**Adapter cord: household (Schuko) socket to C20 plug**

**Who needs it**
- Owners of UPSs and rack power strips that offer only C19 outlets, who must run an appliance with a household plug.

**Business**
- 100,000 a year. Factory cost at most €2.50.

**What it must do**
- Carry 16 A at 250 V; a 16 A breaker upstream protects it. No switch or fuse.
- Give at least 450 mm of free cord.
- Plug in and pull out by hand, without tools. It is replaced, never repaired.

**What it fits**
- C19 outlet (IEC 60320), boss 28 × 20 mm. Opening 29 × 21 mm (+0.6/−0), 20 deep. Blades 6 × 2 mm, wide way along the 29 side; live blades 13 apart and 15.5 long, earth on the centreline 8 off. The rows are centred in the opening.
- Earth blade leads by 2.5 to 3.5 mm.
- CEE 7/4, 7/7 and 7/16 plugs, in a CEE 7/3 face: well 38.5 to 39.5 across, 17.5 deep; pins 4.0 to 4.8 thick, 19 long, 19 apart; guide lands 34 apart, each pair parted by a 5 mm slot; side earth contacts that open from 29 to 33 mm.

**Safety and handling**
- One object in one socket hole must not reach a live part. Two pins must overcome that protection with under 20 N.
- Each live contact holds a 3.8 mm gauge pin with at least 2 N; a plug comes out under 50 N.
- Each side earth contact presses with at least 5 N, and makes before the pins.
- 3 mm or more between poles, and from pole to earth.
- The cord bears a 60 N pull at each end.

**Size and mass**
- Plug within 30 × 38 mm and 85 long, to clear neighbours. Socket within 60 across and 100 long.
- At most 210 g, since only friction holds the plug.

**Environment**
- Indoors, dry, −5 to 45 °C.

## Design

The two faces are fixed by standards, so my freedom lies behind them: how the current gets from one face to the other, how a lone object is kept out of the socket, and how the whole is closed for €2.50. The loads are 16 A without a break, 60 N on the cord, and the hand that pulls either plug.

**Closing it for the price**

A rewirable plug and socket would need screw terminals, cord clamps, shells and hand wiring, 100,000 times a year. Nobody will repair this cord, so I crimp the cores and mould soft PVC round each end. The sheath is PVC too, and the hot melt fuses to it. It is buried for 33 mm in the plug and 22 mm in the socket. At the shorter end 60 N is spread over π × 8 × 22 = 553 mm², or 0.11 MPa, and the crimps are spared. The place is dry, so I add no seals.

The cord is bought: H05VV-F 3G1.5, 8 mm across. Cores of 2.5 mm² would run cooler but need two thirds more copper, and the 16 A breaker doesn't call for them. A warm room does: 1.5 mm² is rated 16 A at 30 °C, and the usual factor of 0.79 for 45 °C leaves 12.6 A. The cord must therefore change to 2.5 mm², with barrels and bend guards to suit; that isn't in the model yet. At about 13.3 mΩ/m the two live cores lose 16² × 0.0133 × 1.2 = 4 W over a 0.6 m cut. Taking off the buried sheath and the stripped ends leaves about 500 mm free.

**The plug: a hard face and a soft grip**

Soft PVC can't hold 2 mm blades square, so they sit in a shroud of glass-filled PBT. Its opening is 29.0 × 21.0 at the floor and, with 0.6° of draft, 29.4 × 21.4 at the mouth. Walls of 1.5 to 2.5 mm make it 26 × 33 outside at its widest.

I could stamp the blades from 2 mm sheet, but a barrel of 1.9 mm bore can't be rolled from metal that thick. Cold heading from brass wire gives blade, round tail and closed barrel in one piece, with hardly any scrap. The 3.2 mm tail is wider than the blade is thick, so it bears on the back of the floor when the outlet pulls. A 0.2 mm barb on each edge resists the push. Live blades reach 15.5 mm from the floor and the earth blade 18.5, so earth leads by 3 mm.

PVC doesn't bond to PBT as it does to the sheath. Two ledges on the shroud's rear ribs, each 18 × 1.5 mm, therefore key into the body; 60 N over 54 mm² is 1.1 MPa. The body narrows to a waist with a flange behind it for the fingers, and ends in a slotted tail that can bend.

**The socket: a box that the melt can't enter**

The socket holds moving parts. PVC shot directly round them would flood the contacts and the safety shutter, so these go into a shut box first: a well, a contact carrier and a rear cap, all of glass-filled PBT. I allow for 15 MPa of packing pressure. On a cap 38.4 mm across that is 17 kN. If the case's wall carried it alone, with 271 mm² of section, it would see 64 MPa; inner walls help through the carrier, and a mandrel backs the floor. Round the wall the squeeze is worse: 15 × 19.2 / 2.4 = 120 MPa, about the strength of this PBT. What the inner walls take off that must be worked out before steel is cut, and the wall thickened if it is too little. A snapped cap would leave a slit all round, so it is welded ultrasonically.

A full cylinder 52 across and 84 long, less the well, would hold about 157 cm³. At PVC's density that is some 200 g before the cord's 62 g, which breaks the mass limit. The body therefore shrinks behind its 51 mm collar to a flat handle with a lip. Fins on the cap split up the thick PVC that is left.

**One object must not open it**

Two separate flaps would be cheap, but each would open to a single nail. I use one shutter of PTFE-filled nylon with a ramp behind each hole. Two pins push it sideways against a spring. Centred 4.8 mm pins need 5.3 mm of slide; the 5.8 provided takes its near edge from −2.9 to +2.9 mm, clear of the 5.5 mm hole. The ramps stand at 47° and span practically the whole hole.

The shutter runs on a round keel, so one object tips it. The loaded wing's outer edge, 12.5 mm from the keel's axis, sinks 12.5 × sin 8.8° = 1.9 mm: 1.15 of clearance and 0.75 into a dip in the carrier, whose edge then blocks the slide. Without the dip the wing would stop at 5.3° on a plain face and could still slide. The first 5° or so stay free, so that a slightly twisted plug can enter.

**Contacts for pins of 4.0 and 4.8 mm**

Each pin enters a sleeve of phosphor bronze, 0.6 thick, with two flared leaves. I estimate a leaf at 10 N/mm. From a 3.6 mm throat a 4.0 pin moves each leaf only 0.2 mm, which would give 2 N. So the leaves are bent 3.5° further in and rest on a wedge of the carrier, already pressing with about 7.6 N. A 3.8 gauge then sees 8.6 N a leaf and a 4.8 pin 13.6 N. At a friction of 0.2 the gauge is held with 2 × 8.6 × 0.2 = 3.4 N. The tail is 7 × 0.6 = 4.2 mm² for the 16 A. One sleeve shape serves both poles, turned by 180°.

For earth, two separate clips would need two joints to the one core. A single bronze strip, 6 × 0.5 mm, crosses the floor in a groove, and its hooked ends are the clips. They stand 29 mm apart. A brass rivet clamps the strip metal on metal, so no plastic can creep and loosen the joint. It passes through floor, carrier and cap and ends in the earth core's barrel. At its hole the strip keeps 3.4 × 0.5 = 1.7 mm², more than the drawn 1.5 mm² core but less than the 2.5 mm² one that must replace it, and bronze conducts only about 15% as well as copper. It carries current only in a fault or a test; how hot it gets before the breaker trips has still to be worked out.

**Making and assembling**

At this volume the hard parts and the shutter are injection moulded along the axis, with side slides for the shroud's ledges, strip and sleeves come from progressive dies, and blades and rivet are headed. The spring is coiled stainless wire.

The rivet is headed over the strip, both go into the well from the front, and a peg of the well is staked over the strip. Shutter and spring go in from behind, then the carrier, the sleeves and the cap, which is welded. Shutter and grip can be tried at this point, before any cord is spent. Then the cores are crimped, the blades pressed into the shroud, and both bodies shot. Last come gauges, continuity, earth and high-voltage tests.

**Check against the brief**

- C20 face: met on sizes, with the opening 29.0 to 29.4 × 21.0 to 21.4. A C19 gauge should confirm blade width before steel is cut. Earth lead: met, 3 mm.
- CEE 7/3 face: met; well 39.2 at the mouth and 38.8 at the floor, 17.5 deep, clips 29 apart when free. Opening to 33 without set: to be tested.
- Rating: 16 A for contacts; missed by the drawn cord at 45 °C, with 12.6 A, until it has 2.5 mm² cores. Temperature rise to be tested.
- Lone object: blocked by geometry; to be tested with probes.
- Shutter under 20 N: about 5 N estimated, to be tested. A shutter of plain nylon would take 2 to 18 N, but up to 30 N for a twisted plug on dry ramps. That is the price of steep ramps in a short socket: near a friction of 0.43 ramps and keel lock, however soft the spring. The shutter is therefore moulded in PTFE-filled nylon. At 0.25 the spring's 8.3 mm × 0.25 N/mm = 2 N takes a push of 2 / (tan(47° − 14°) − 0.25) = 5 N. If a twisted plug raises that in the same ratio as with plain nylon, it takes 5 × 30 / 18 = 8 N. Twisted plugs, closing and the lone-object probes must be tried with this shutter.
- Gauge grip of 2 N: 3.4 N estimated. Withdrawal under 50 N: about 14 N at a friction of 0.2. Both to be tested.
- Earth clips of 5 N: 6 to 8 N estimated, to be tested. They make at least 3 mm before the pins.
- Spacing of 3 mm: met between bare parts; the least is 3.75, from a pin hole's edge to the earth strip.
- Cord pull of 60 N: 0.11 MPa on the fused sheath; to be tested.
- Free cord: met, about 500 mm.
- Size: met; plug 26 × 33 × 74, socket 53 across its bosses' corners and 84 long.
- Mass: estimated at 160 to 190 g as drawn, to be weighed. The thicker cores add 16 g of copper, so up to 206 g before their insulation. The 210 g limit is at risk: the sum must be redone with the new cord, and the PVC slimmed if it fails.
- Hand use without tools: met; no latch, so a hard tug on the cord can unplug it.
- Environment: dry use only; bending at −5 °C to be tested.
- Cost: not costed; €2.50 stays open until all pieces, with the 2.5 mm² cord, are priced. Moulded-on ends, headed blades, one sleeve shape and one earth strip serve it.

The weakest spot is the packing pressure: inside corners of the box may be stressed far above the average, so the first shots must be cut open.

design.py (build123d, millimetres) builds the pieces and their assembly, and ends with product, the parts list, where each made piece names the folder of its shop programs. Its other words: bodies: what moves as one, the first standing still; joins: how the copies of a body hold; joints: a tree, each at 0 in the pose drawn; flexible: thin and springy; stops: copies that meet at the end of a range; springs: their two ends; cables: drawn only; order: each copy with the way it comes from, and how far; show: about six seconds of the product at work; set: formed after fitting; limbs: a latch, tab or flap that bends as part of its piece; yearly: how many are made in a year; spec: the ratings, loads, sizes and flows of such a product; turn: leaves its place by turning; tools: tool points with their payload.

FILE: design.py
"""Adapter cord, 16 A 250 V: IEC 60320 C20 plug to CEE 7/3 (Schuko) socket.

In both ends z runs from the mouth toward the cord, and y is up.
"""
from math import copysign, radians, tan

from build123d import *


DRAFT, CROWN = 0.6, 2  # draft of the hard mouldings and of the PVC bodies
WALL, PLAY, PRESS = 1.3, 0.3, 0.03  # inner walls, clearances and press fits

# Cord H05VV-F 3G1.5
CORD_D = 8
CORE_D, CORE_R = 2.8, 1.8  # a core, and its distance from the cord's middle
BARREL_D, BARREL_BORE, CRIMP_L = 3.2, 1.9, 5  # a closed crimp barrel for 1.5 mm2

# Plug face, IEC 60320 C20
OPENING_W, OPENING_H, OPENING_R, OPENING_DEEP = 21, 29, 1.5, 20
BLADE_W, BLADE_T, BLADE_PITCH, EARTH_OFFSET = 6, 2, 13, 8
LIVE_L, EARTH_L, TIP_R, TIP_EDGE = 15.5, 18.5, 1.5, 0.4
BLADE_TAIL, BITE, BARB_Z = 8, 0.2, (-2.2, -0.9)  # a blade's round tail, and the barb on each edge, which bites into the shroud

# Shroud and plug body. Rows are (z, width, height).
SHROUD_W, SHROUD_H, SHROUD_R, SHROUD_L = 25.5, 32.5, 3, 22.5
RIB_X, RIB_T, RIB_EDGE = 6.4, 1.5, [(12.5, SHROUD_L), (12.3, 28), (8.5, 39), (8.2, 49.5)]  # a rib's edge is (y, z)
NOTCH_W, NOTCH_Z, BARRIER_L = 10.4, 35, 9
KEY_T, KEY_W, KEY_L, KEY_Z = 1.5, 18, 2, 25.5
GRIP = [(SHROUD_L, 25, 31.5), (28, 24.5, 31), (33, 22, 27), (39, 18.5, 22), (45, 17.5, 21)]
PANEL_H, PANEL = 18, [(11, 28.5), (8.1, 40)]  # the finger panel's floor, (x, z)
FLANGE_Z, FLANGE_L, FLANGE_W, FLANGE_H, FLANGE_R = 43.5, 8, 21.5, 24.5, 2.5
PLUG_L, TAIL_D = 74, (17.5, 16)
SLOT_Z, SLOT_PITCH, SLOTS, SLOT_W, SLOT_WEB, SLOT_ROOT = 54.5, 5, 4, (1.3, 2.3), 3, 11.5

# Socket face, CEE 7/3
WELL_D, WELL_DEEP, HOLE_D, HOLE_PITCH = 39, 17.5, 5.5, 19
GUIDE_GAP, GUIDE_SLOT, GUIDE_Z = 34, 5, 3.5

# Well
WELL_OD, FLOOR_T, RIM_R = 43.5, 2, 0.6
BOSS_W, BOSS_Y, BOSS_L, BOSS_R, CHANNEL_W, CHANNEL_Y = 13, 26, 25, 1.2, 7, 23.3
GROOVE_Z, RIVET_Y = 19.3, -9
PEG_D, PEG_HEAD, PEG_K = 2, 3.2, 0.6  # the peg is staked hot over the earth strip
RELIEF_Y, RELIEF = 14, 0.7  # the groove's ends are deeper, so that the earth strip's bridge springs too
BEAD_D, PAD_Z, RIVET_BOSS, PROP_T = 46.5, 21.7, 7, 2
CASE_D, CASE_BORE, WELD_L = 38.4, 33.6, 1.2  # the round case behind the floor, and the shear joint of its cap

# Strip metal. A path is a first straight, and then (turn, straight) pairs.
STRIP_T, BEND_R = 0.6, 1.2
EARTH_T, EARTH_W, HOOK_W, TAPER_Z, PEG_HOLE, RIVET_HOLE = 0.5, 6, 3.6, (12, 17), 2.1, 2.6
EARTH_PATH = 17.4, [(-87, 13.4), (-156, 4.2), (-50, 1.2)]  # the hooks stand 29 apart, CEE 7/3
SLEEVE_PATH, SLEEVE_FREE = (3.8, [(-106, 11.2), (58, 0.9)]), 3.5  # the leaves are bent 3.5 degrees further than they sit, and press a pin with 9 to 14 N
SLEEVE_W, SLEEVE_X, SLEEVE_Z = 6.5, 9.2, 44.6  # the leaves' tips swing clear of the carrier
TAIL_X, TAIL_W, TAIL_NECK, CURL = 4.25, 7, 4.1, 305  # a sleeve's tail, and the angle of its crimp barrel
RIVET_HEAD, RIVET_K, RIVET_RIM = 4.4, 0.8, 0.2
RIVET_D, RIVET_L = 4, 19.5  # the rivet's body behind the strip

# Shutter, contact carrier and rear cap
SHUTTER_W, SHUTTER_Y, SHUTTER_Z, BRIDGE_T = 25, (-2.9, 3.3), 26.65, 2
WING_W, WING_H, WING_TIP, RAMP = 6, 6.5, 0.45, 47  # a wing's ramp spans the whole pin hole
TRAVEL, TILT, WING_ROOM = 5.8, 8.8, 0.8  # the shutter's slide, its tilt under one pin, and the hollow in the floor for the wing that rises
FLOAT, DIP = 1.15, 0.75  # a twisted plug may rock it 5 degrees; beyond that a wing drops into a dip of the carrier
KEEL_D, KEEL_Y, KEEL_PLAY, SPIGOT = 4.4, (-5.2, 6.3), 0.1, (2.7, 3)  # the keel keeps it square, and reaches past the line of the pins' push
CRADLE_W, CRADLE_H = 6.4, 0.6  # the cradle's lips stand out from the carrier
SPRING_D, SPRING_WIRE, SPRING_L, SPRING_FREE, SPRING_COILS = 3.6, 0.3, 10, 12.5, 8
CARRIER_T, GUARD_T = 2.2, 0.9  # the carrier's plate, and what is left of it before the leaves' tips
SPREADER = [(29, 6.7, 3.65), (32.5, 6.65, 3.6), (SLEEVE_Z, 6.5, WALL)]  # (z, x of its edge, width): a wedge that preloads a sleeve's leaves, 3.6 apart
CAP_T, HOOD_Z, POCKET_H, POCKET_R = 2.5, 48.2, 11.7, 0.8
HOOD_X, HOOD_W, HOOD_H, HOOD_R, VALLEY_Y = 9.3, 12.2, 16.8, 3, 6.6  # a hood over each sleeve; the earth core lies in the valley between them
CAP_FIN_X, CAP_FIN_W, CAP_FIN_Z = 8.6, 12, 67

# Socket body
COLLAR_D, COLLAR_Z = 51, (10, 22)
SHOULDER = [(48, 25.5), (41, 35)]  # (diameter, z)
HANDLE = [(29, 35, 29.5), (39.5, 34, 25.5), (52, 33, 20.5), (64, 31, 16)]
LIP_Z, LIP_L, LIP_W, LIP_H, LIP_R = 62, 8, 32.5, 20, 1.5
SOCKET_L, NOSE_D = 84, (14, 10.5)  # the bend guard, behind the lip
SHEATH_Z = 41, 62  # where the sheath ends in plug and socket

FORWARD = Plane((0, 0, 0), x_dir=(-1, 0, 0), z_dir=(0, 1, 0)).location
PLUG = Pos(0, 0, 19.1) * Rot(Z=-45) * Rot(X=-7) * FORWARD
SOCKET = Pos(-92.5, 35.3, 37.9) * Rot(Z=-12.5) * Rot(X=-20) * Rot(Y=26) * FORWARD
CORD_PATH = [(82, 88, 5), (107, 133, 4.1), (110, 197, 4.1), (71, 263, 4.1), (8, 272, 4.1), (-52, 223, 4.1), (-76, 183, 4.1), (-84, 155, 4.1)]
LAY, SOCKET_LAY, TWIST = [0, 120, 240], -50, 204  # angles of earth, neutral and line in the sheath

FLOOR_Z, CARRIER_Z = WELL_DEEP + FLOOR_T, SHUTTER_Z + FLOAT
CAP_Z = CARRIER_Z + CARRIER_T
CASE_Z = CAP_Z + WELD_L
TUNNEL_Y = KEEL_Y[0] - PLAY, KEEL_Y[1] + SPRING_L
BARREL = Pos(TAIL_X - BEND_R - STRIP_T / 2, TAIL_W / 2, SLEEVE_Z + STRIP_T + TAIL_NECK)  # where a sleeve's barrel begins
BARREL_R = BEND_R + STRIP_T
WINDOW_X, WINDOW_Y = (TAIL_X + STRIP_T / 2 - 2 * BARREL_R - 0.1, TAIL_X + STRIP_T / 2), (-TAIL_W / 2, TAIL_W / 2 + BARREL_R + 0.1)  # lets the barrel pass
POCKET_X = WINDOW_X[1], SLEEVE_X + SLEEVE_W / 2 + PLAY
BLADE_XY = [(EARTH_OFFSET / 2, 0), (-EARTH_OFFSET / 2, BLADE_PITCH / 2), (-EARTH_OFFSET / 2, -BLADE_PITCH / 2)]  # earth, neutral, line
BLADES = [Pos(x, y, SHROUD_L) for x, y in BLADE_XY]
SLEEVES = [Rot(Z=180), Rot(Z=0)]
RIVET = Pos(0, RIVET_Y, GROOVE_Z)
REAR, UP, PLUG_REAR = Plane(SOCKET).z_dir, Plane(SOCKET).y_dir, Plane(PLUG).z_dir
LOW = Align.CENTER, Align.CENTER, Align.MIN


def level(z):
    return Plane.XY.offset(z)


def at(end, x=0, y=0, z=0):
    """A point of the plug or socket, in the product's frame."""
    return (end * Pos(x, y, z)).position


def span(x, y):
    """A rectangle between two x and two y; a single number is a width about the axis."""
    (x0, x1), (y0, y1) = (v if isinstance(v, tuple) else (-v / 2, v / 2) for v in (x, y))
    return Pos((x0 + x1) / 2, (y0 + y1) / 2) * Face.make_rect(x1 - x0, y1 - y0)


def crowned(rows, radius):
    """A smooth grip through rows, with draft to both sides of the parting plane x = 0."""
    with BuildPart() as grip:
        for z, w, h in rows:
            corner = h / 2 - w / 2 * tan(radians(CROWN))
            with BuildSketch(level(z)) as section:
                Polygon((0, -h / 2), (w / 2, -corner), (w / 2, corner), (0, h / 2), (-w / 2, corner), (-w / 2, -corner), align=None)
                fillet(section.vertices().filter_by(lambda v: abs(v.X) > 1), radius)
        loft()
    return grip.part


def pad(z, length, w, h, radius):
    """A rounded flange across a grip, with draft to both sides of the parting plane x = 0."""
    with BuildPart() as flange:
        with BuildSketch(Plane.YZ):
            with Locations((0, z + length / 2)):
                RectangleRounded(h, length, radius + 0.7)
        extrude(amount=w / 2, taper=CROWN)
        fillet(flange.edges().group_by(Axis.X)[-1], radius)
        mirror(about=Plane.YZ)
    return flange.part


def strip_section(start, path, thickness):
    """A strip whose middle follows a path from start, mirrored about the y axis."""
    with BuildSketch() as section:
        with BuildLine():
            run = Line((0, start), (path[0], start))
            for turn, length in path[1]:
                arc = JernArc(run @ 1, run % 1, BEND_R + thickness / 2, turn)
                run = Line(arc @ 1, arc @ 1 + (arc % 1) * length)
        trace(line_width=thickness)
        mirror(about=Plane.YZ)
    return section.sketch


def barrel(end):
    """(r, z) round a closed crimp barrel and back to the axis; the crimp's indent is left off."""
    return [(BARREL_D / 2, end), (BARREL_BORE / 2, end), (BARREL_BORE / 2, end - CRIMP_L), (0, end - CRIMP_L)]


def lead(angle, z, *ends):
    """The way of a core from the sheath's end to its barrel."""
    with BuildLine() as way:
        Spline(at(Rot(Z=angle), CORE_R, 0, z), *ends, tangents=[(0, 0, -1), (0, 0, -1)], tangent_scalars=[1, 1])
    return way.edge()


def potted(leads, sheath_z, end):
    """The sheath and its three cores, as a body is moulded round them and anchors them."""
    with BuildPart() as cord:
        with Locations((0, 0, sheath_z)):
            Cylinder(CORD_D / 2, end + 20 - sheath_z, align=LOW)
        for way in leads:
            with BuildSketch(Plane(way @ 0)):
                Circle(CORE_D / 2)
            sweep(path=way)
    return cord.part


# Earth, neutral and line; in the socket the earth core is the longest
PLUG_LEADS = [lead(angle, SHEATH_Z[0], at(place, z=BLADE_TAIL)) for angle, place in zip(LAY, BLADES)]
SOCKET_LEADS = [lead(SOCKET_LAY - LAY[0], SHEATH_Z[1], (1, -VALLEY_Y - CORE_D / 2 - 0.1, HOOD_Z), at(RIVET, z=RIVET_L)),
                *[lead(SOCKET_LAY - angle, SHEATH_Z[1], at(place * BARREL, z=CRIMP_L)) for angle, place in zip(LAY[1:], SLEEVES)]]


# ---- Plug

def blade_profile(length):
    """(r, z) from the tip over the barb to the barrel; z = 0 is the back of the shroud's floor, on which the round tail bears."""
    tip, edge = OPENING_DEEP - SHROUD_L - length, BLADE_W / 2
    barb = [(edge, BARB_Z[0]), (edge + BITE, BARB_Z[1]), (edge, BARB_Z[1])]
    return [(0, tip), (edge, tip), *barb, (edge, 0), (BARREL_D / 2, 0), *barrel(BLADE_TAIL)]


def make_blade(length):
    profile = blade_profile(length)
    with BuildPart() as blade:
        with BuildSketch(Plane.XZ) as half:
            Polygon(*profile, align=None)
            fillet(half.vertices().group_by(Axis.Y)[0].sort_by(Axis.X)[-1], TIP_R)
        revolve(axis=Axis.Z)
        with BuildSketch():  # the flats
            Circle(BLADE_W)
            Rectangle(BLADE_T, 2 * BLADE_W, mode=Mode.SUBTRACT)
        extrude(amount=profile[0][1], mode=Mode.SUBTRACT)
        fillet(blade.edges().filter_by(Axis.Y).group_by(Axis.Z)[0], TIP_EDGE)
    return blade.part


def blade_section(oversize):
    with BuildSketch() as section:
        Circle((BLADE_W + oversize) / 2)
        Rectangle(BLADE_T + oversize, 2 * BLADE_W, mode=Mode.INTERSECT)
    return section.sketch


def make_earth_blade():
    return make_blade(EARTH_L)


def make_live_blade():
    return make_blade(LIVE_L)


def shroud_shape():
    """The shroud's outside: a box, and behind it three ribs that part the crimps and keep the PVC's wall even."""
    end = RIB_EDGE[-1][1]
    with BuildPart() as shape:
        with BuildSketch():
            RectangleRounded(SHROUD_W, SHROUD_H, SHROUD_R)
        extrude(amount=SHROUD_L, taper=-DRAFT)
        fillet(shape.edges().group_by(Axis.Z)[0], RIM_R)
        with BuildPart():  # the ribs, notched for the sheath
            with BuildSketch(level(SHROUD_L)):
                with GridLocations(RIB_X, 0, 3, 1):
                    Rectangle(RIB_T, SHROUD_H)
            extrude(amount=end - SHROUD_L, taper=DRAFT)
            with BuildSketch(Plane.YZ):
                Polygon((0, SHROUD_L), *RIB_EDGE, (NOTCH_W / 2 + 0.2, end), (NOTCH_W / 2, NOTCH_Z), (0, NOTCH_Z), align=None)
                mirror(about=Plane.YZ)
            extrude(amount=SHROUD_W, both=True, mode=Mode.INTERSECT)
        with BuildSketch(level(SHROUD_L)):  # a barrier between line and neutral
            Rectangle(RIB_X, WALL, align=(Align.MAX, Align.CENTER))
        extrude(amount=BARRIER_L, taper=DRAFT)
        with BuildSketch(level(KEY_Z)):  # two ledges key into the body
            with GridLocations(2 * RIB_X + RIB_T / 2 + KEY_T, 0, 2, 1):
                Rectangle(RIB_T / 2 + KEY_T, KEY_W)
        extrude(amount=KEY_L)
    return shape.part


def opening():
    """The shroud's room for the outlet's boss."""
    with BuildPart() as room:
        with BuildSketch(level(OPENING_DEEP)):
            RectangleRounded(OPENING_W, OPENING_H, OPENING_R)
        extrude(amount=-OPENING_DEEP, taper=-DRAFT)
    return room.part


def make_shroud():
    with BuildPart() as shroud:
        add(shroud_shape())
        add(opening(), mode=Mode.SUBTRACT)
        with BuildSketch(level(OPENING_DEEP)):
            with Locations(BLADE_XY):
                add(blade_section(-PRESS))
        extrude(amount=SHROUD_L - OPENING_DEEP, mode=Mode.SUBTRACT)
    return shroud.part


def plug_shape():
    """The plug body's outside: waisted grip, pull flange and slotted tail."""
    flange_back = FLANGE_Z + FLANGE_L
    with BuildPart() as shape:
        add(crowned(GRIP, SHROUD_R))
        with BuildSketch(Plane.XZ):  # a finger panel in each wide face
            Polygon(*PANEL, (PANEL[1][0], flange_back), (SHROUD_W, flange_back), (SHROUD_W, PANEL[0][1] - 1), align=None)
            mirror(about=Plane.YZ)
        extrude(amount=PANEL_H / 2, both=True, mode=Mode.SUBTRACT)
        add(pad(FLANGE_Z, FLANGE_L, FLANGE_W, FLANGE_H, FLANGE_R))
        with BuildSketch(Plane.XZ) as tail:
            Polygon((0, flange_back - FLANGE_R), (TAIL_D[0] / 2, flange_back - FLANGE_R), (TAIL_D[1] / 2, PLUG_L - 0.8), (CORD_D / 2, PLUG_L), (0, PLUG_L), align=None)
            fillet(tail.vertices().sort_by(Axis.X)[-2], 1.2)
        revolve(axis=Axis.Z)
        for k in range(SLOTS):  # the slots let the tail bend; their webs alternate
            z, inner, outer = SLOT_Z + k * SLOT_PITCH, SLOT_ROOT / 2, TAIL_D[0] / 2 + 1
            with BuildPart(mode=Mode.SUBTRACT):
                with BuildSketch(Plane.XZ):
                    Polygon((inner, z - SLOT_W[0] / 2), (outer, z - SLOT_W[1] / 2), (outer, z + SLOT_W[1] / 2), (inner, z + SLOT_W[0] / 2), align=None)
                revolve(axis=Axis.Z)
                Box(2 * TAIL_D[0], SLOT_WEB, 2 * PLUG_L, rotation=(0, 0, 90 * k), mode=Mode.SUBTRACT)
    return shape.part


def plug_insert():
    """What the plug body is moulded over, as one filled shape."""
    with BuildPart() as insert:
        add(shroud_shape())
        for x, y in BLADE_XY:  # no melt gets into a barrel, nor between it and the rib that it lies on
            with BuildSketch(level(SHROUD_L)):
                with Locations((x, y)):
                    Circle(BARREL_D / 2)
                with Locations((x + copysign(BARREL_D / 2, x), y)):
                    Rectangle(BARREL_D / 2, BLADE_T)
            extrude(amount=BLADE_TAIL)
        add(potted(PLUG_LEADS, SHEATH_Z[0], PLUG_L))
    return insert.part


def make_plug_body():
    with BuildPart() as body:
        add(plug_shape())
        add(plug_insert(), mode=Mode.SUBTRACT)
    return body.part


# ---- Socket

def well_shape():
    """The well's outside: tube, bosses, a bead that keys into the collar, and the round case."""
    with BuildPart() as shape:
        with BuildSketch():
            Circle(WELL_OD / 2)
        extrude(amount=WELL_DEEP, taper=-DRAFT)
        with BuildSketch(level(FLOOR_Z)):
            Circle(BEAD_D / 2)
        extrude(amount=-FLOOR_T, taper=DRAFT)
        with BuildSketch(level(FLOOR_Z)) as bosses:
            RectangleRounded(BOSS_W, 2 * BOSS_Y, BOSS_R)
        extrude(amount=-FLOOR_Z, taper=DRAFT)
        fillet(shape.edges().group_by(Axis.Z)[0], RIM_R)
        extrude(bosses.sketch, amount=BOSS_L - FLOOR_Z, taper=DRAFT)
        with BuildSketch(level(FLOOR_Z)):
            Circle(WELL_OD / 2)
            Rectangle(CHANNEL_W, 2 * CHANNEL_Y)
        extrude(amount=BOSS_L - FLOOR_Z, taper=-DRAFT, mode=Mode.SUBTRACT)
        with Locations((0, 0, FLOOR_Z)):  # back of the groove
            Box(CHANNEL_W + 2 * WALL, 2 * CHANNEL_Y + WALL, PAD_Z - FLOOR_Z, align=LOW)
        with BuildSketch(level(CASE_Z)):
            Circle(CASE_D / 2)
        extrude(amount=FLOOR_Z - CASE_Z, taper=-DRAFT)
    return shape.part


def recess():
    """The room for a plug, less the lands that guide it, with groove and channels for the earth strip."""
    with BuildPart() as room:
        with BuildSketch():
            Circle(WELL_D / 2 + 0.1)
        extrude(amount=WELL_DEEP, taper=DRAFT)
        with BuildSketch(level(WELL_DEEP)):
            with GridLocations(GUIDE_GAP + 10, GUIDE_SLOT + 10, 2, 2):
                Rectangle(10, 10)
        extrude(amount=GUIDE_Z - WELL_DEEP, taper=DRAFT, mode=Mode.SUBTRACT)
        with BuildSketch(level(GROOVE_Z)):
            Rectangle(CHANNEL_W, 2 * CHANNEL_Y)
        extrude(amount=-GROOVE_Z, taper=-DRAFT)
        with BuildSketch(level(GROOVE_Z)):
            with GridLocations(0, CHANNEL_Y + RELIEF_Y, 1, 2):
                Rectangle(CHANNEL_W, CHANNEL_Y - RELIEF_Y)
        extrude(amount=RELIEF)
    return room.part


def case_room():
    """The case's inside, less the walls that stop the shutter and prop carrier and cap against the melt."""
    near, far = SHUTTER_Y[0], SHUTTER_Y[1] + TRAVEL
    tunnel = CRADLE_W + 2 * PLAY
    with BuildPart() as room:
        with BuildSketch(level(CASE_Z)):
            Circle(CASE_BORE / 2)
        extrude(amount=FLOOR_Z - CASE_Z, taper=DRAFT)
        with BuildPart(mode=Mode.SUBTRACT):
            for wall in (span(WELL_D, (near - PROP_T, near)), span(tunnel + 2 * PROP_T, (TUNNEL_Y[0] - PROP_T, near - PLAY)),
                         span(WELL_D, (far, far + PROP_T)), span(tunnel + 2 * PROP_T, (far + PLAY, WELL_D / 2)),
                         Pos(Y=RIVET_Y) * Face(Wire.make_circle(RIVET_BOSS / 2))):
                extrude(level(FLOOR_Z) * wall, amount=CARRIER_Z - FLOOR_Z, taper=DRAFT)
            extrude(level(CARRIER_Z) * span(tunnel, TUNNEL_Y), amount=FLOOR_Z - CARRIER_Z, taper=DRAFT, mode=Mode.SUBTRACT)  # for keel and spring
            with Locations((0, 0, FLOOR_Z)):  # the back of the groove, and on it a rail that keeps the keel in its cradle
                Box(CHANNEL_W + 2 * WALL, WELL_D, PAD_Z - FLOOR_Z, align=LOW)
            extrude(level(FLOOR_Z) * span(WALL, (near - RIVET_D, WELL_D / 2)), amount=SHUTTER_Z - KEEL_D / 2 - KEEL_PLAY - FLOOR_Z)
        with BuildSketch(level(FLOOR_Z)):  # the hollows before the wings
            with GridLocations(HOLE_PITCH, 0, 2, 1):
                add(span(WING_W + 2 * FLOAT, (near, far)))
        extrude(amount=-WING_ROOM)
    return room.part


def well_moulding():
    """The well, with its peg as far as the strip's face."""
    with BuildPart() as well:
        add(well_shape())
        add([recess(), case_room()], mode=Mode.SUBTRACT)
        with BuildSketch(level(WELL_DEEP)):
            with GridLocations(HOLE_PITCH, 0, 2, 1):
                Circle(HOLE_D / 2)
        extrude(amount=FLOOR_T, mode=Mode.SUBTRACT)
        with BuildSketch(Plane(RIVET)):
            Circle((RIVET_D + 0.1) / 2)
        extrude(amount=CARRIER_Z - GROOVE_Z, taper=-DRAFT, mode=Mode.SUBTRACT)
        with Locations((0, 0, GROOVE_Z - EARTH_T)):
            Cylinder(PEG_D / 2, EARTH_T, align=LOW)
    return well.part


def make_well():
    with BuildPart() as well:
        add(well_moulding())
        with Locations((0, 0, GROOVE_Z - EARTH_T - PEG_K)):  # the peg's head, as staked
            Cone(PEG_D / 2, PEG_HEAD / 2, PEG_K, align=LOW)
    return well.part

def make_earth_strip():
    """A bridge across the well's floor, whose two hooked arms are the side clips."""
    with BuildPart() as strip:
        with BuildSketch(Plane.YZ):
            add(strip_section(GROOVE_Z - EARTH_T / 2, EARTH_PATH, EARTH_T))
        extrude(amount=EARTH_W / 2, both=True)
        with BuildSketch(Plane.XZ):  # the arms narrow toward the hooks
            Polygon((HOOK_W / 2, 0), (EARTH_W, 0), (EARTH_W / 2, TAPER_Z[1]), (HOOK_W / 2, TAPER_Z[0]), align=None)
            mirror(about=Plane.YZ)
        extrude(amount=BOSS_Y, both=True, mode=Mode.SUBTRACT)
        with Locations((0, 0, GROOVE_Z)):
            Hole(PEG_HOLE / 2)
        with Locations(RIVET):
            Hole(RIVET_HOLE / 2)
    return strip.part

def rivet_body():
    """(r, z) from the shoulder, at z = 0, through floor, carrier and cap to the barrel for the earth core."""
    return [(RIVET_D / 2, 0), (RIVET_D / 2, CAP_Z + CAP_T - GROOVE_Z), (BARREL_D / 2, RIVET_L - CRIMP_L), *barrel(RIVET_L)]


def make_rivet():
    """As set: the earth strip is clamped between head and shoulder, metal on metal, and the neck fills its hole."""
    neck, head = RIVET_HOLE / 2, RIVET_HEAD / 2
    crown, rim = (0, -EARTH_T - RIVET_K), (head, -EARTH_T - RIVET_RIM)
    with BuildPart() as rivet:
        with BuildSketch(Plane.XZ):
            with BuildLine():
                TangentArc(crown, rim, tangent=(1, 0))
                Polyline(rim, (head, -EARTH_T), (neck, -EARTH_T), (neck, 0), *rivet_body(), crown)
            make_face()
        revolve(axis=Axis.Z)
    return rivet.part


def make_contact_sleeve():
    """Two flared leaves on a base, and a tail that leaves the cap and ends in a barrel, drawn uncrimped."""
    radius, base, start = BEND_R + STRIP_T / 2, SLEEVE_Z + STRIP_T / 2, BARREL.position.Z
    with BuildPart() as sleeve:
        with BuildSketch(Plane.YZ.offset(SLEEVE_X)):
            add(strip_section(base, SLEEVE_PATH, STRIP_T))
        extrude(amount=SLEEVE_W / 2, both=True)
        with BuildSketch(Plane.XZ):
            with BuildLine():
                FilletPolyline((SLEEVE_X, base), (TAIL_X, base), (TAIL_X, start + CRIMP_L), radius=radius)
            trace(line_width=STRIP_T)
        extrude(amount=TAIL_W / 2, both=True)
        with BuildSketch(level(start)):
            with BuildLine():
                JernArc((TAIL_X, TAIL_W / 2), (0, 1), radius, CURL)
            trace(line_width=STRIP_T)
        extrude(amount=CRIMP_L)
    return sleeve.part


def make_shutter():
    """Two pins on its ramps slide it along its round keel; one pin rocks it about the keel, into a dip of the carrier."""
    near = SHUTTER_Y[0]
    crest = near + (WING_H - WING_TIP) / tan(radians(RAMP))
    with BuildPart() as shutter:
        with BuildSketch():
            with GridLocations(SHUTTER_W - WING_W, 0, 2, 1):
                add(span(WING_W, SHUTTER_Y))
        extrude(amount=-WING_H, taper=DRAFT)
        with BuildSketch(Plane.YZ):  # the ramps
            Polygon((near, -WING_TIP), (near, -WING_H), (crest, -WING_H), align=None)
        extrude(amount=SHUTTER_W, both=True, mode=Mode.SUBTRACT)
        with BuildSketch(Plane.XZ):  # outside the holes' middles the crests fall away, to clear the floor when tilted
            Polygon((HOLE_PITCH / 2, -WING_H), (SHUTTER_W, -WING_H), (SHUTTER_W, (SHUTTER_W - HOLE_PITCH / 2) * tan(radians(TILT)) - WING_H), align=None)
            mirror(about=Plane.YZ)
        extrude(amount=WING_H, both=True, mode=Mode.SUBTRACT)
        with BuildSketch():  # bridge
            add(span(SHUTTER_W - 2 * WING_W + PLAY, SHUTTER_Y))
        extrude(amount=-BRIDGE_T, taper=DRAFT)
        with Locations(Pos(Y=KEEL_Y[0]) * Rot(X=-90) * Rot(Z=90)):  # keel, and a spigot for the spring
            Cylinder(KEEL_D / 2, KEEL_Y[1] - KEEL_Y[0], align=LOW)
            Cylinder(SPIGOT[0] / 2, KEEL_Y[1] - KEEL_Y[0] + SPIGOT[1], align=LOW)
    return shutter.part


def make_shutter_spring():
    with BuildPart() as spring:
        Cylinder(SPRING_D / 2, SPRING_L, align=LOW)
        Hole(SPRING_D / 2 - SPRING_WIRE)
    return spring.part


def make_contact_carrier():
    """The shutter runs in a cradle in its front; on its back two tongues carry the sleeves and plug the cap's windows."""
    with BuildPart() as post:
        with BuildSketch(level(HOOD_Z)):  # the tongue fills the window beside the tail
            add(span(WINDOW_X, WINDOW_Y))
            add(span((TAIL_X - STRIP_T / 2, SLEEVE_X), TAIL_W), mode=Mode.SUBTRACT)
        extrude(amount=CAP_Z - HOOD_Z, taper=-DRAFT)
        loft([level(z) * span((TAIL_X - STRIP_T, x), width) for z, x, width in SPREADER], ruled=True)
    with BuildPart() as carrier:
        with Locations((0, 0, CARRIER_Z)):
            Cylinder((CASE_BORE - PLAY) / 2, CARRIER_T, align=LOW)
        with BuildSketch(level(CARRIER_Z + DIP + GUARD_T)):  # room for the leaves' tips
            with GridLocations(2 * SLEEVE_X, 0, 2, 1):
                Rectangle(SLEEVE_W + 2 * PLAY, POCKET_H - 2 * WALL)
        extrude(amount=CARRIER_T, mode=Mode.SUBTRACT)
        add([place * post.part for place in SLEEVES])
        with BuildSketch(level(CARRIER_Z)):  # the dips
            with GridLocations(SHUTTER_W - WING_W, 0, 2, 1):
                add(span(WING_W + 2 * PLAY, (SHUTTER_Y[0] - PLAY, SHUTTER_Y[1] + PLAY)))
        extrude(amount=DIP, mode=Mode.SUBTRACT)
        with BuildSketch(level(CARRIER_Z)):  # the cradle
            add(span(CRADLE_W, (KEEL_Y[0], TUNNEL_Y[1] - 2 * PLAY)))
        extrude(amount=-CRADLE_H)
        with Locations(Pos(0, TUNNEL_Y[0], SHUTTER_Z) * Rot(X=-90)):
            Cylinder(KEEL_D / 2 + KEEL_PLAY, CASE_BORE, align=LOW, mode=Mode.SUBTRACT)
        with Locations((0, 0, CAP_Z)):
            with GridLocations(HOLE_PITCH, 0, 2, 1):
                Hole(HOLE_D / 2, CARRIER_T)
            with Locations((0, RIVET_Y)):
                Hole((RIVET_D + PLAY) / 2, CARRIER_T)
    return carrier.part


def cap_shape():
    """The cap's outside: a spigot and a flange for the weld, two hoods, and two fins that keep the PVC's wall even."""
    with BuildPart() as shape:
        with Locations((0, 0, CAP_Z)):
            Cylinder(CASE_BORE / 2, WELD_L, align=LOW)
        with Locations((0, 0, CASE_Z)):
            Cylinder(CASE_D / 2, CAP_T - WELD_L, align=LOW)
        with BuildSketch(level(HOOD_Z)):
            with GridLocations(2 * HOOD_X, 0, 2, 1):
                RectangleRounded(HOOD_W, HOOD_H, HOOD_R)
        extrude(amount=CASE_Z - HOOD_Z, taper=-DRAFT)
        with BuildSketch(level(HOOD_Z)):
            Rectangle(2 * HOOD_X, 2 * VALLEY_Y)
        extrude(amount=CASE_Z - HOOD_Z, taper=-DRAFT)
        with BuildSketch(level(HOOD_Z)):
            with GridLocations(2 * CAP_FIN_X, 0, 2, 1):
                Rectangle(RIB_T, CAP_FIN_W)
        extrude(amount=CAP_FIN_Z - HOOD_Z, taper=DRAFT)
    return shape.part


def make_rear_cap():
    """Welded into the well's case, it shuts in shutter and sleeves; only their tails and the rivet pass, each in a press fit."""
    seat = SLEEVE_Z + STRIP_T
    with BuildPart() as room:
        with BuildSketch(level(seat)) as pocket:
            add(span(POCKET_X, POCKET_H))
            fillet(pocket.vertices(), POCKET_R)
        extrude(amount=CAP_Z - seat, taper=-DRAFT)
        with BuildSketch(level(HOOD_Z)):
            add(span((WINDOW_X[0] + PRESS / 2, WINDOW_X[1]), WINDOW_Y))
        extrude(amount=CAP_Z - HOOD_Z, taper=-DRAFT)
        with BuildSketch(level(seat)):  # room for the tail's bend
            add(span((TAIL_X, WINDOW_X[1] + BEND_R), TAIL_W))
        extrude(amount=BEND_R)
    with BuildPart() as cap:
        add(cap_shape())
        add([place * room.part for place in SLEEVES], mode=Mode.SUBTRACT)
        with Locations((0, RIVET_Y, CAP_Z + CAP_T)):
            Hole((RIVET_D - PRESS) / 2, CAP_T)
    return cap.part


def socket_shape():
    """The socket body's outside: collar, flat handle, lip and a tapered bend guard."""
    with BuildPart() as shape:
        with BuildSketch(Plane.XZ) as half:
            Polygon((0, COLLAR_Z[0] - 2), *[(COLLAR_D / 2, z) for z in COLLAR_Z], *[(d / 2, z) for d, z in SHOULDER], (0, SHOULDER[-1][1] + 3), align=None)
            fillet(half.vertices().filter_by(lambda v: v.X > 1), 0.8)
        revolve(axis=Axis.Z)
        with Locations(Rot(Z=90)):  # parted at y = 0
            add([crowned([(z, h, w) for z, w, h in HANDLE], 4), pad(LIP_Z, LIP_L, LIP_H, LIP_W, LIP_R)])
        with Locations((0, 0, LIP_Z + LIP_L - 1)):
            Cone(NOSE_D[0] / 2, NOSE_D[1] / 2, SOCKET_L - LIP_Z - LIP_L + 1, align=LOW)
    return shape.part


def socket_insert():
    """What the socket body is moulded over, as one filled shape."""
    with BuildPart() as insert:
        add([well_shape(), cap_shape(), RIVET * make_rivet()])
        with Locations(RIVET):
            Cylinder(BARREL_D / 2, RIVET_L, align=LOW)
        for place in SLEEVES:  # the tails, and their barrels as crimped
            add(place * make_contact_sleeve())
            with Locations(place * BARREL):
                Cylinder(BARREL_R - STRIP_T / 2, CRIMP_L, align=LOW)
        add(potted(SOCKET_LEADS, SHEATH_Z[1], SOCKET_L))
    return insert.part


def make_socket_body():
    with BuildPart() as body:
        add(socket_shape())
        add(socket_insert(), mode=Mode.SUBTRACT)
    return body.part


# ---- Cord

CORD_LINE = Spline(at(PLUG, z=PLUG_L), *CORD_PATH, at(SOCKET, z=SOCKET_L), tangents=[PLUG_REAR, -REAR], tangent_scalars=[1, 1])


def make_cord():
    with BuildPart() as cord:
        with BuildLine() as line:
            Line(at(PLUG, z=SHEATH_Z[0]), CORD_LINE @ 0)
            add(CORD_LINE)
            Line(CORD_LINE @ 1, at(SOCKET, z=SHEATH_Z[1]))
        with BuildSketch(Plane(PLUG).offset(SHEATH_Z[0])):
            Circle(CORD_D / 2)
            Circle(CORE_R + CORE_D / 2, mode=Mode.SUBTRACT)
        sweep(path=line.wire())
    return cord.part


def core(k, steps=30):
    """Earth, neutral or line: from its blade's crimp, twisted through the sheath, to its crimp in the socket."""
    first, last = PLUG * PLUG_LEADS[k], SOCKET * SOCKET_LEADS[k]
    through = [(first @ 1 - PLUG_REAR * CRIMP_L / 2, PLUG_REAR)] + [(first @ t, -(first % t)) for t in (1, 0.5, 0)]
    for t in (n / steps for n in range(steps + 1)):
        along = CORD_LINE % t
        across = Plane(CORD_LINE @ t, x_dir=Vector(0, 0, 1).cross(along), z_dir=along).location
        through.append((at(across * Rot(Z=LAY[k] + TWIST * t), CORE_R), along))
    through += [(last @ t, last % t) for t in (0, 0.3, 0.6, 1)] + [(last @ 1 - REAR * CRIMP_L / 2, -REAR)]
    return [["cord", point, way] for point, way in through]


if __name__ == "__main__":
    assembly = Compound(children=[
        SOCKET * make_well(),  # Well-1
        SOCKET * make_earth_strip(),  # Earth strip-1
        SOCKET * RIVET * make_rivet(),  # Rivet-1
        SOCKET * Pos(Z=SHUTTER_Z) * make_shutter(),  # Shutter-1
        SOCKET * Pos(0, KEEL_Y[1], SHUTTER_Z) * Rot(X=-90) * make_shutter_spring(),  # Shutter spring-1
        SOCKET * make_contact_carrier(),  # Contact carrier-1
        *[SOCKET * place * make_contact_sleeve() for place in SLEEVES],  # Contact sleeve
        SOCKET * make_rear_cap(),  # Rear cap-1
        SOCKET * make_socket_body(),  # Socket body-1
        make_cord(),  # Cord-1
        PLUG * make_shroud(),  # Shroud-1
        PLUG * BLADES[0] * make_earth_blade(),  # Earth blade-1
        *[PLUG * place * make_live_blade() for place in BLADES[1:]],  # Live blade
        PLUG * make_plug_body(),  # Plug body-1
    ])

HARD, SOFT = {"material": "PBT-GF30 V0", "finish": "black plastic"}, {"material": "PVC", "finish": "black plastic"}
BRASS, BRONZE = ({"material": metal, "finish": "nickel"} for metal in ("brass C260", "phosphor bronze"))
BLADE_COPIES, SLEEVE_COPIES = ["Earth blade-1", "Live blade-1", "Live blade-2"], ["Contact sleeve-1", "Contact sleeve-2"]
CLIP_SWING = 10.5  # opens the hooks from 29 to 33, CEE 7/3; a plug is 32 across

product = {
    "name": "Adapter cord, C20 plug to Schuko socket",
    "yearly": 100000,
    "pieces": {
        "Well": {"folder": "well", **HARD, "set": True},
        "Earth strip": {"folder": "earth_strip", **BRONZE, "flexible": True},
        "Rivet": {"folder": "rivet", **BRASS, "set": True},
        "Shutter": {"folder": "shutter", "material": "PA6 V0, PTFE-filled", "finish": "black plastic"},
        "Shutter spring": {"folder": "shutter_spring", "material": "stainless steel 304", "finish": "stainless steel"},
        "Contact carrier": {"folder": "contact_carrier", **HARD},
        "Contact sleeve": {"folder": "contact_sleeve", **BRONZE, "flexible": True},
        "Rear cap": {"folder": "rear_cap", **HARD},
        "Socket body": {"folder": "socket_body", **SOFT},
        "Cord": {"bought": "mains cord H05VV-F 3G1.5, 16 A, cut 0.6 m long", **SOFT, "flexible": True, "grams": 62},
        "Shroud": {"folder": "shroud", **HARD},
        "Earth blade": {"folder": "earth_blade", **BRASS},
        "Live blade": {"folder": "live_blade", **BRASS},
        "Plug body": {"folder": "plug_body", **SOFT},
    },
    "bodies": {"cord": ["Well-1"], "shutter": ["Shutter-1"]},
    "joins": [
        ["Rivet-1", "Earth strip-1", "stake"],
        ["Well-1", "Earth strip-1", "stake"],
        ["Rear cap-1", "Well-1", "weld"],  # ultrasonic, all round: a shear joint, drawn as welded, without its 0.3 of interference
        *[[copy, "Rear cap-1", "press"] for copy in ("Rivet-1", "Contact carrier-1")],
        *[[blade, "Shroud-1", "press"] for blade in BLADE_COPIES],
        *[["Socket body-1", copy, "overmould"] for copy in ("Well-1", "Rear cap-1", "Rivet-1", *SLEEVE_COPIES, "Cord-1")],
        *[["Plug body-1", copy, "overmould"] for copy in ("Shroud-1", *BLADE_COPIES, "Cord-1")],
    ],
    "joints": [{"name": "shutter", "type": "turn-slide", "on": "cord", "moves": "shutter", "at": at(SOCKET, z=SHUTTER_Z), "axis": UP,
                "range": {"slide": [0, TRAVEL], "turn": [-TILT, TILT]}}],
    "stops": [*[{"joint": "shutter.slide", "at": end, "between": ["Shutter-1", "Well-1"]} for end in (0, TRAVEL)],
              *[{"joint": "shutter.turn", "at": end, "between": ["Shutter-1", "Contact carrier-1"]} for end in (-TILT, TILT)]],
    "springs": [{"copy": "Shutter spring-1", "from": ["shutter", at(SOCKET, 0, KEEL_Y[1], SHUTTER_Z)], "to": ["cord", at(SOCKET, 0, TUNNEL_Y[1], SHUTTER_Z)]}],
    "limbs": [{"name": name, "of": "Earth strip-1", "box": [[-EARTH_W, y0, 0], [EARTH_W, y1, PAD_Z]],
               "at": at(SOCKET, 0, side * RELIEF_Y, GROOVE_Z - EARTH_T / 2), "axis": Plane(SOCKET).x_dir * side, "range": [0, CLIP_SWING]}
              for name, side, y0, y1 in (("upper clip", 1, RELIEF_Y, BOSS_Y), ("lower clip", -1, -BOSS_Y, -RELIEF_Y))],
    # The earth core is green and yellow, and has a little slack
    "cables": [{"d": CORE_D, "finish": f"{colour} plastic", "through": core(k)} for k, colour in enumerate(("green", "blue", "brown"))],
    # The socket's insert is finished and shut before the cord is crimped to its three barrels; the blades are crimped on before they are fitted
    "order": [
        {"put": ["Well-1"]},
        {"group": "earth", "steps": [{"put": ["Earth strip-1"]}, {"put": ["Rivet-1"], "from": REAR, "travel": 10}]},
        {"put": ["@earth"], "from": -REAR, "travel": 45},
        {"group": "sprung shutter", "steps": [{"put": ["Shutter-1"]}, {"put": ["Shutter spring-1"], "from": UP, "travel": 10}]},
        {"put": ["@sprung shutter"], "from": REAR, "travel": 20},
        {"put": ["Contact carrier-1"], "from": REAR, "travel": 15},
        {"put": SLEEVE_COPIES, "from": REAR, "travel": 20},
        {"put": ["Rear cap-1"], "from": REAR, "travel": 30},
        {"put": ["Cord-1"], "from": REAR, "travel": 15},
        {"group": "plug face", "steps": [{"put": ["Shroud-1"]}, {"put": BLADE_COPIES, "from": PLUG_REAR, "travel": 35}]},
        {"put": ["@plug face"], "from": -PLUG_REAR, "travel": 20},
        {"put": ["Socket body-1"], "from": REAR, "travel": 70},  # both bodies are moulded in place, not slid on
        {"put": ["Plug body-1"], "from": PLUG_REAR, "travel": 60},
    ],
    "show": [  # one pin only rocks the shutter; a plug opens it and spreads the clips
        {"move": {"shutter.turn": TILT}, "seconds": 0.8},
        {"move": {"shutter.turn": 0}, "seconds": 0.7},
        {"move": {"shutter.slide": TRAVEL, "upper clip": CLIP_SWING, "lower clip": CLIP_SWING}, "seconds": 2.5},
        {"move": {"shutter.slide": 0, "upper clip": 0, "lower clip": 0}, "seconds": 2},
    ],
    "spec": {
        "mates": [["Shroud-1", "C20"]],
        "swap": {"pull": PLUG_REAR, "grip": "Plug body-1", "tools": False},  # no latch: the outlet's contacts hold the blades
        "volts": 250, "watts": 3680, "ip": 20, "grams": 160,
        "amps": {copy: 16 for copy in (*BLADE_COPIES, *SLEEVE_COPIES, "Earth strip-1", "Rivet-1")},  # the earth path only in a fault or a test
        "live": {copy: 250 for copy in SLEEVE_COPIES},  # the live blades too, but only while the outlet covers them
    },
}
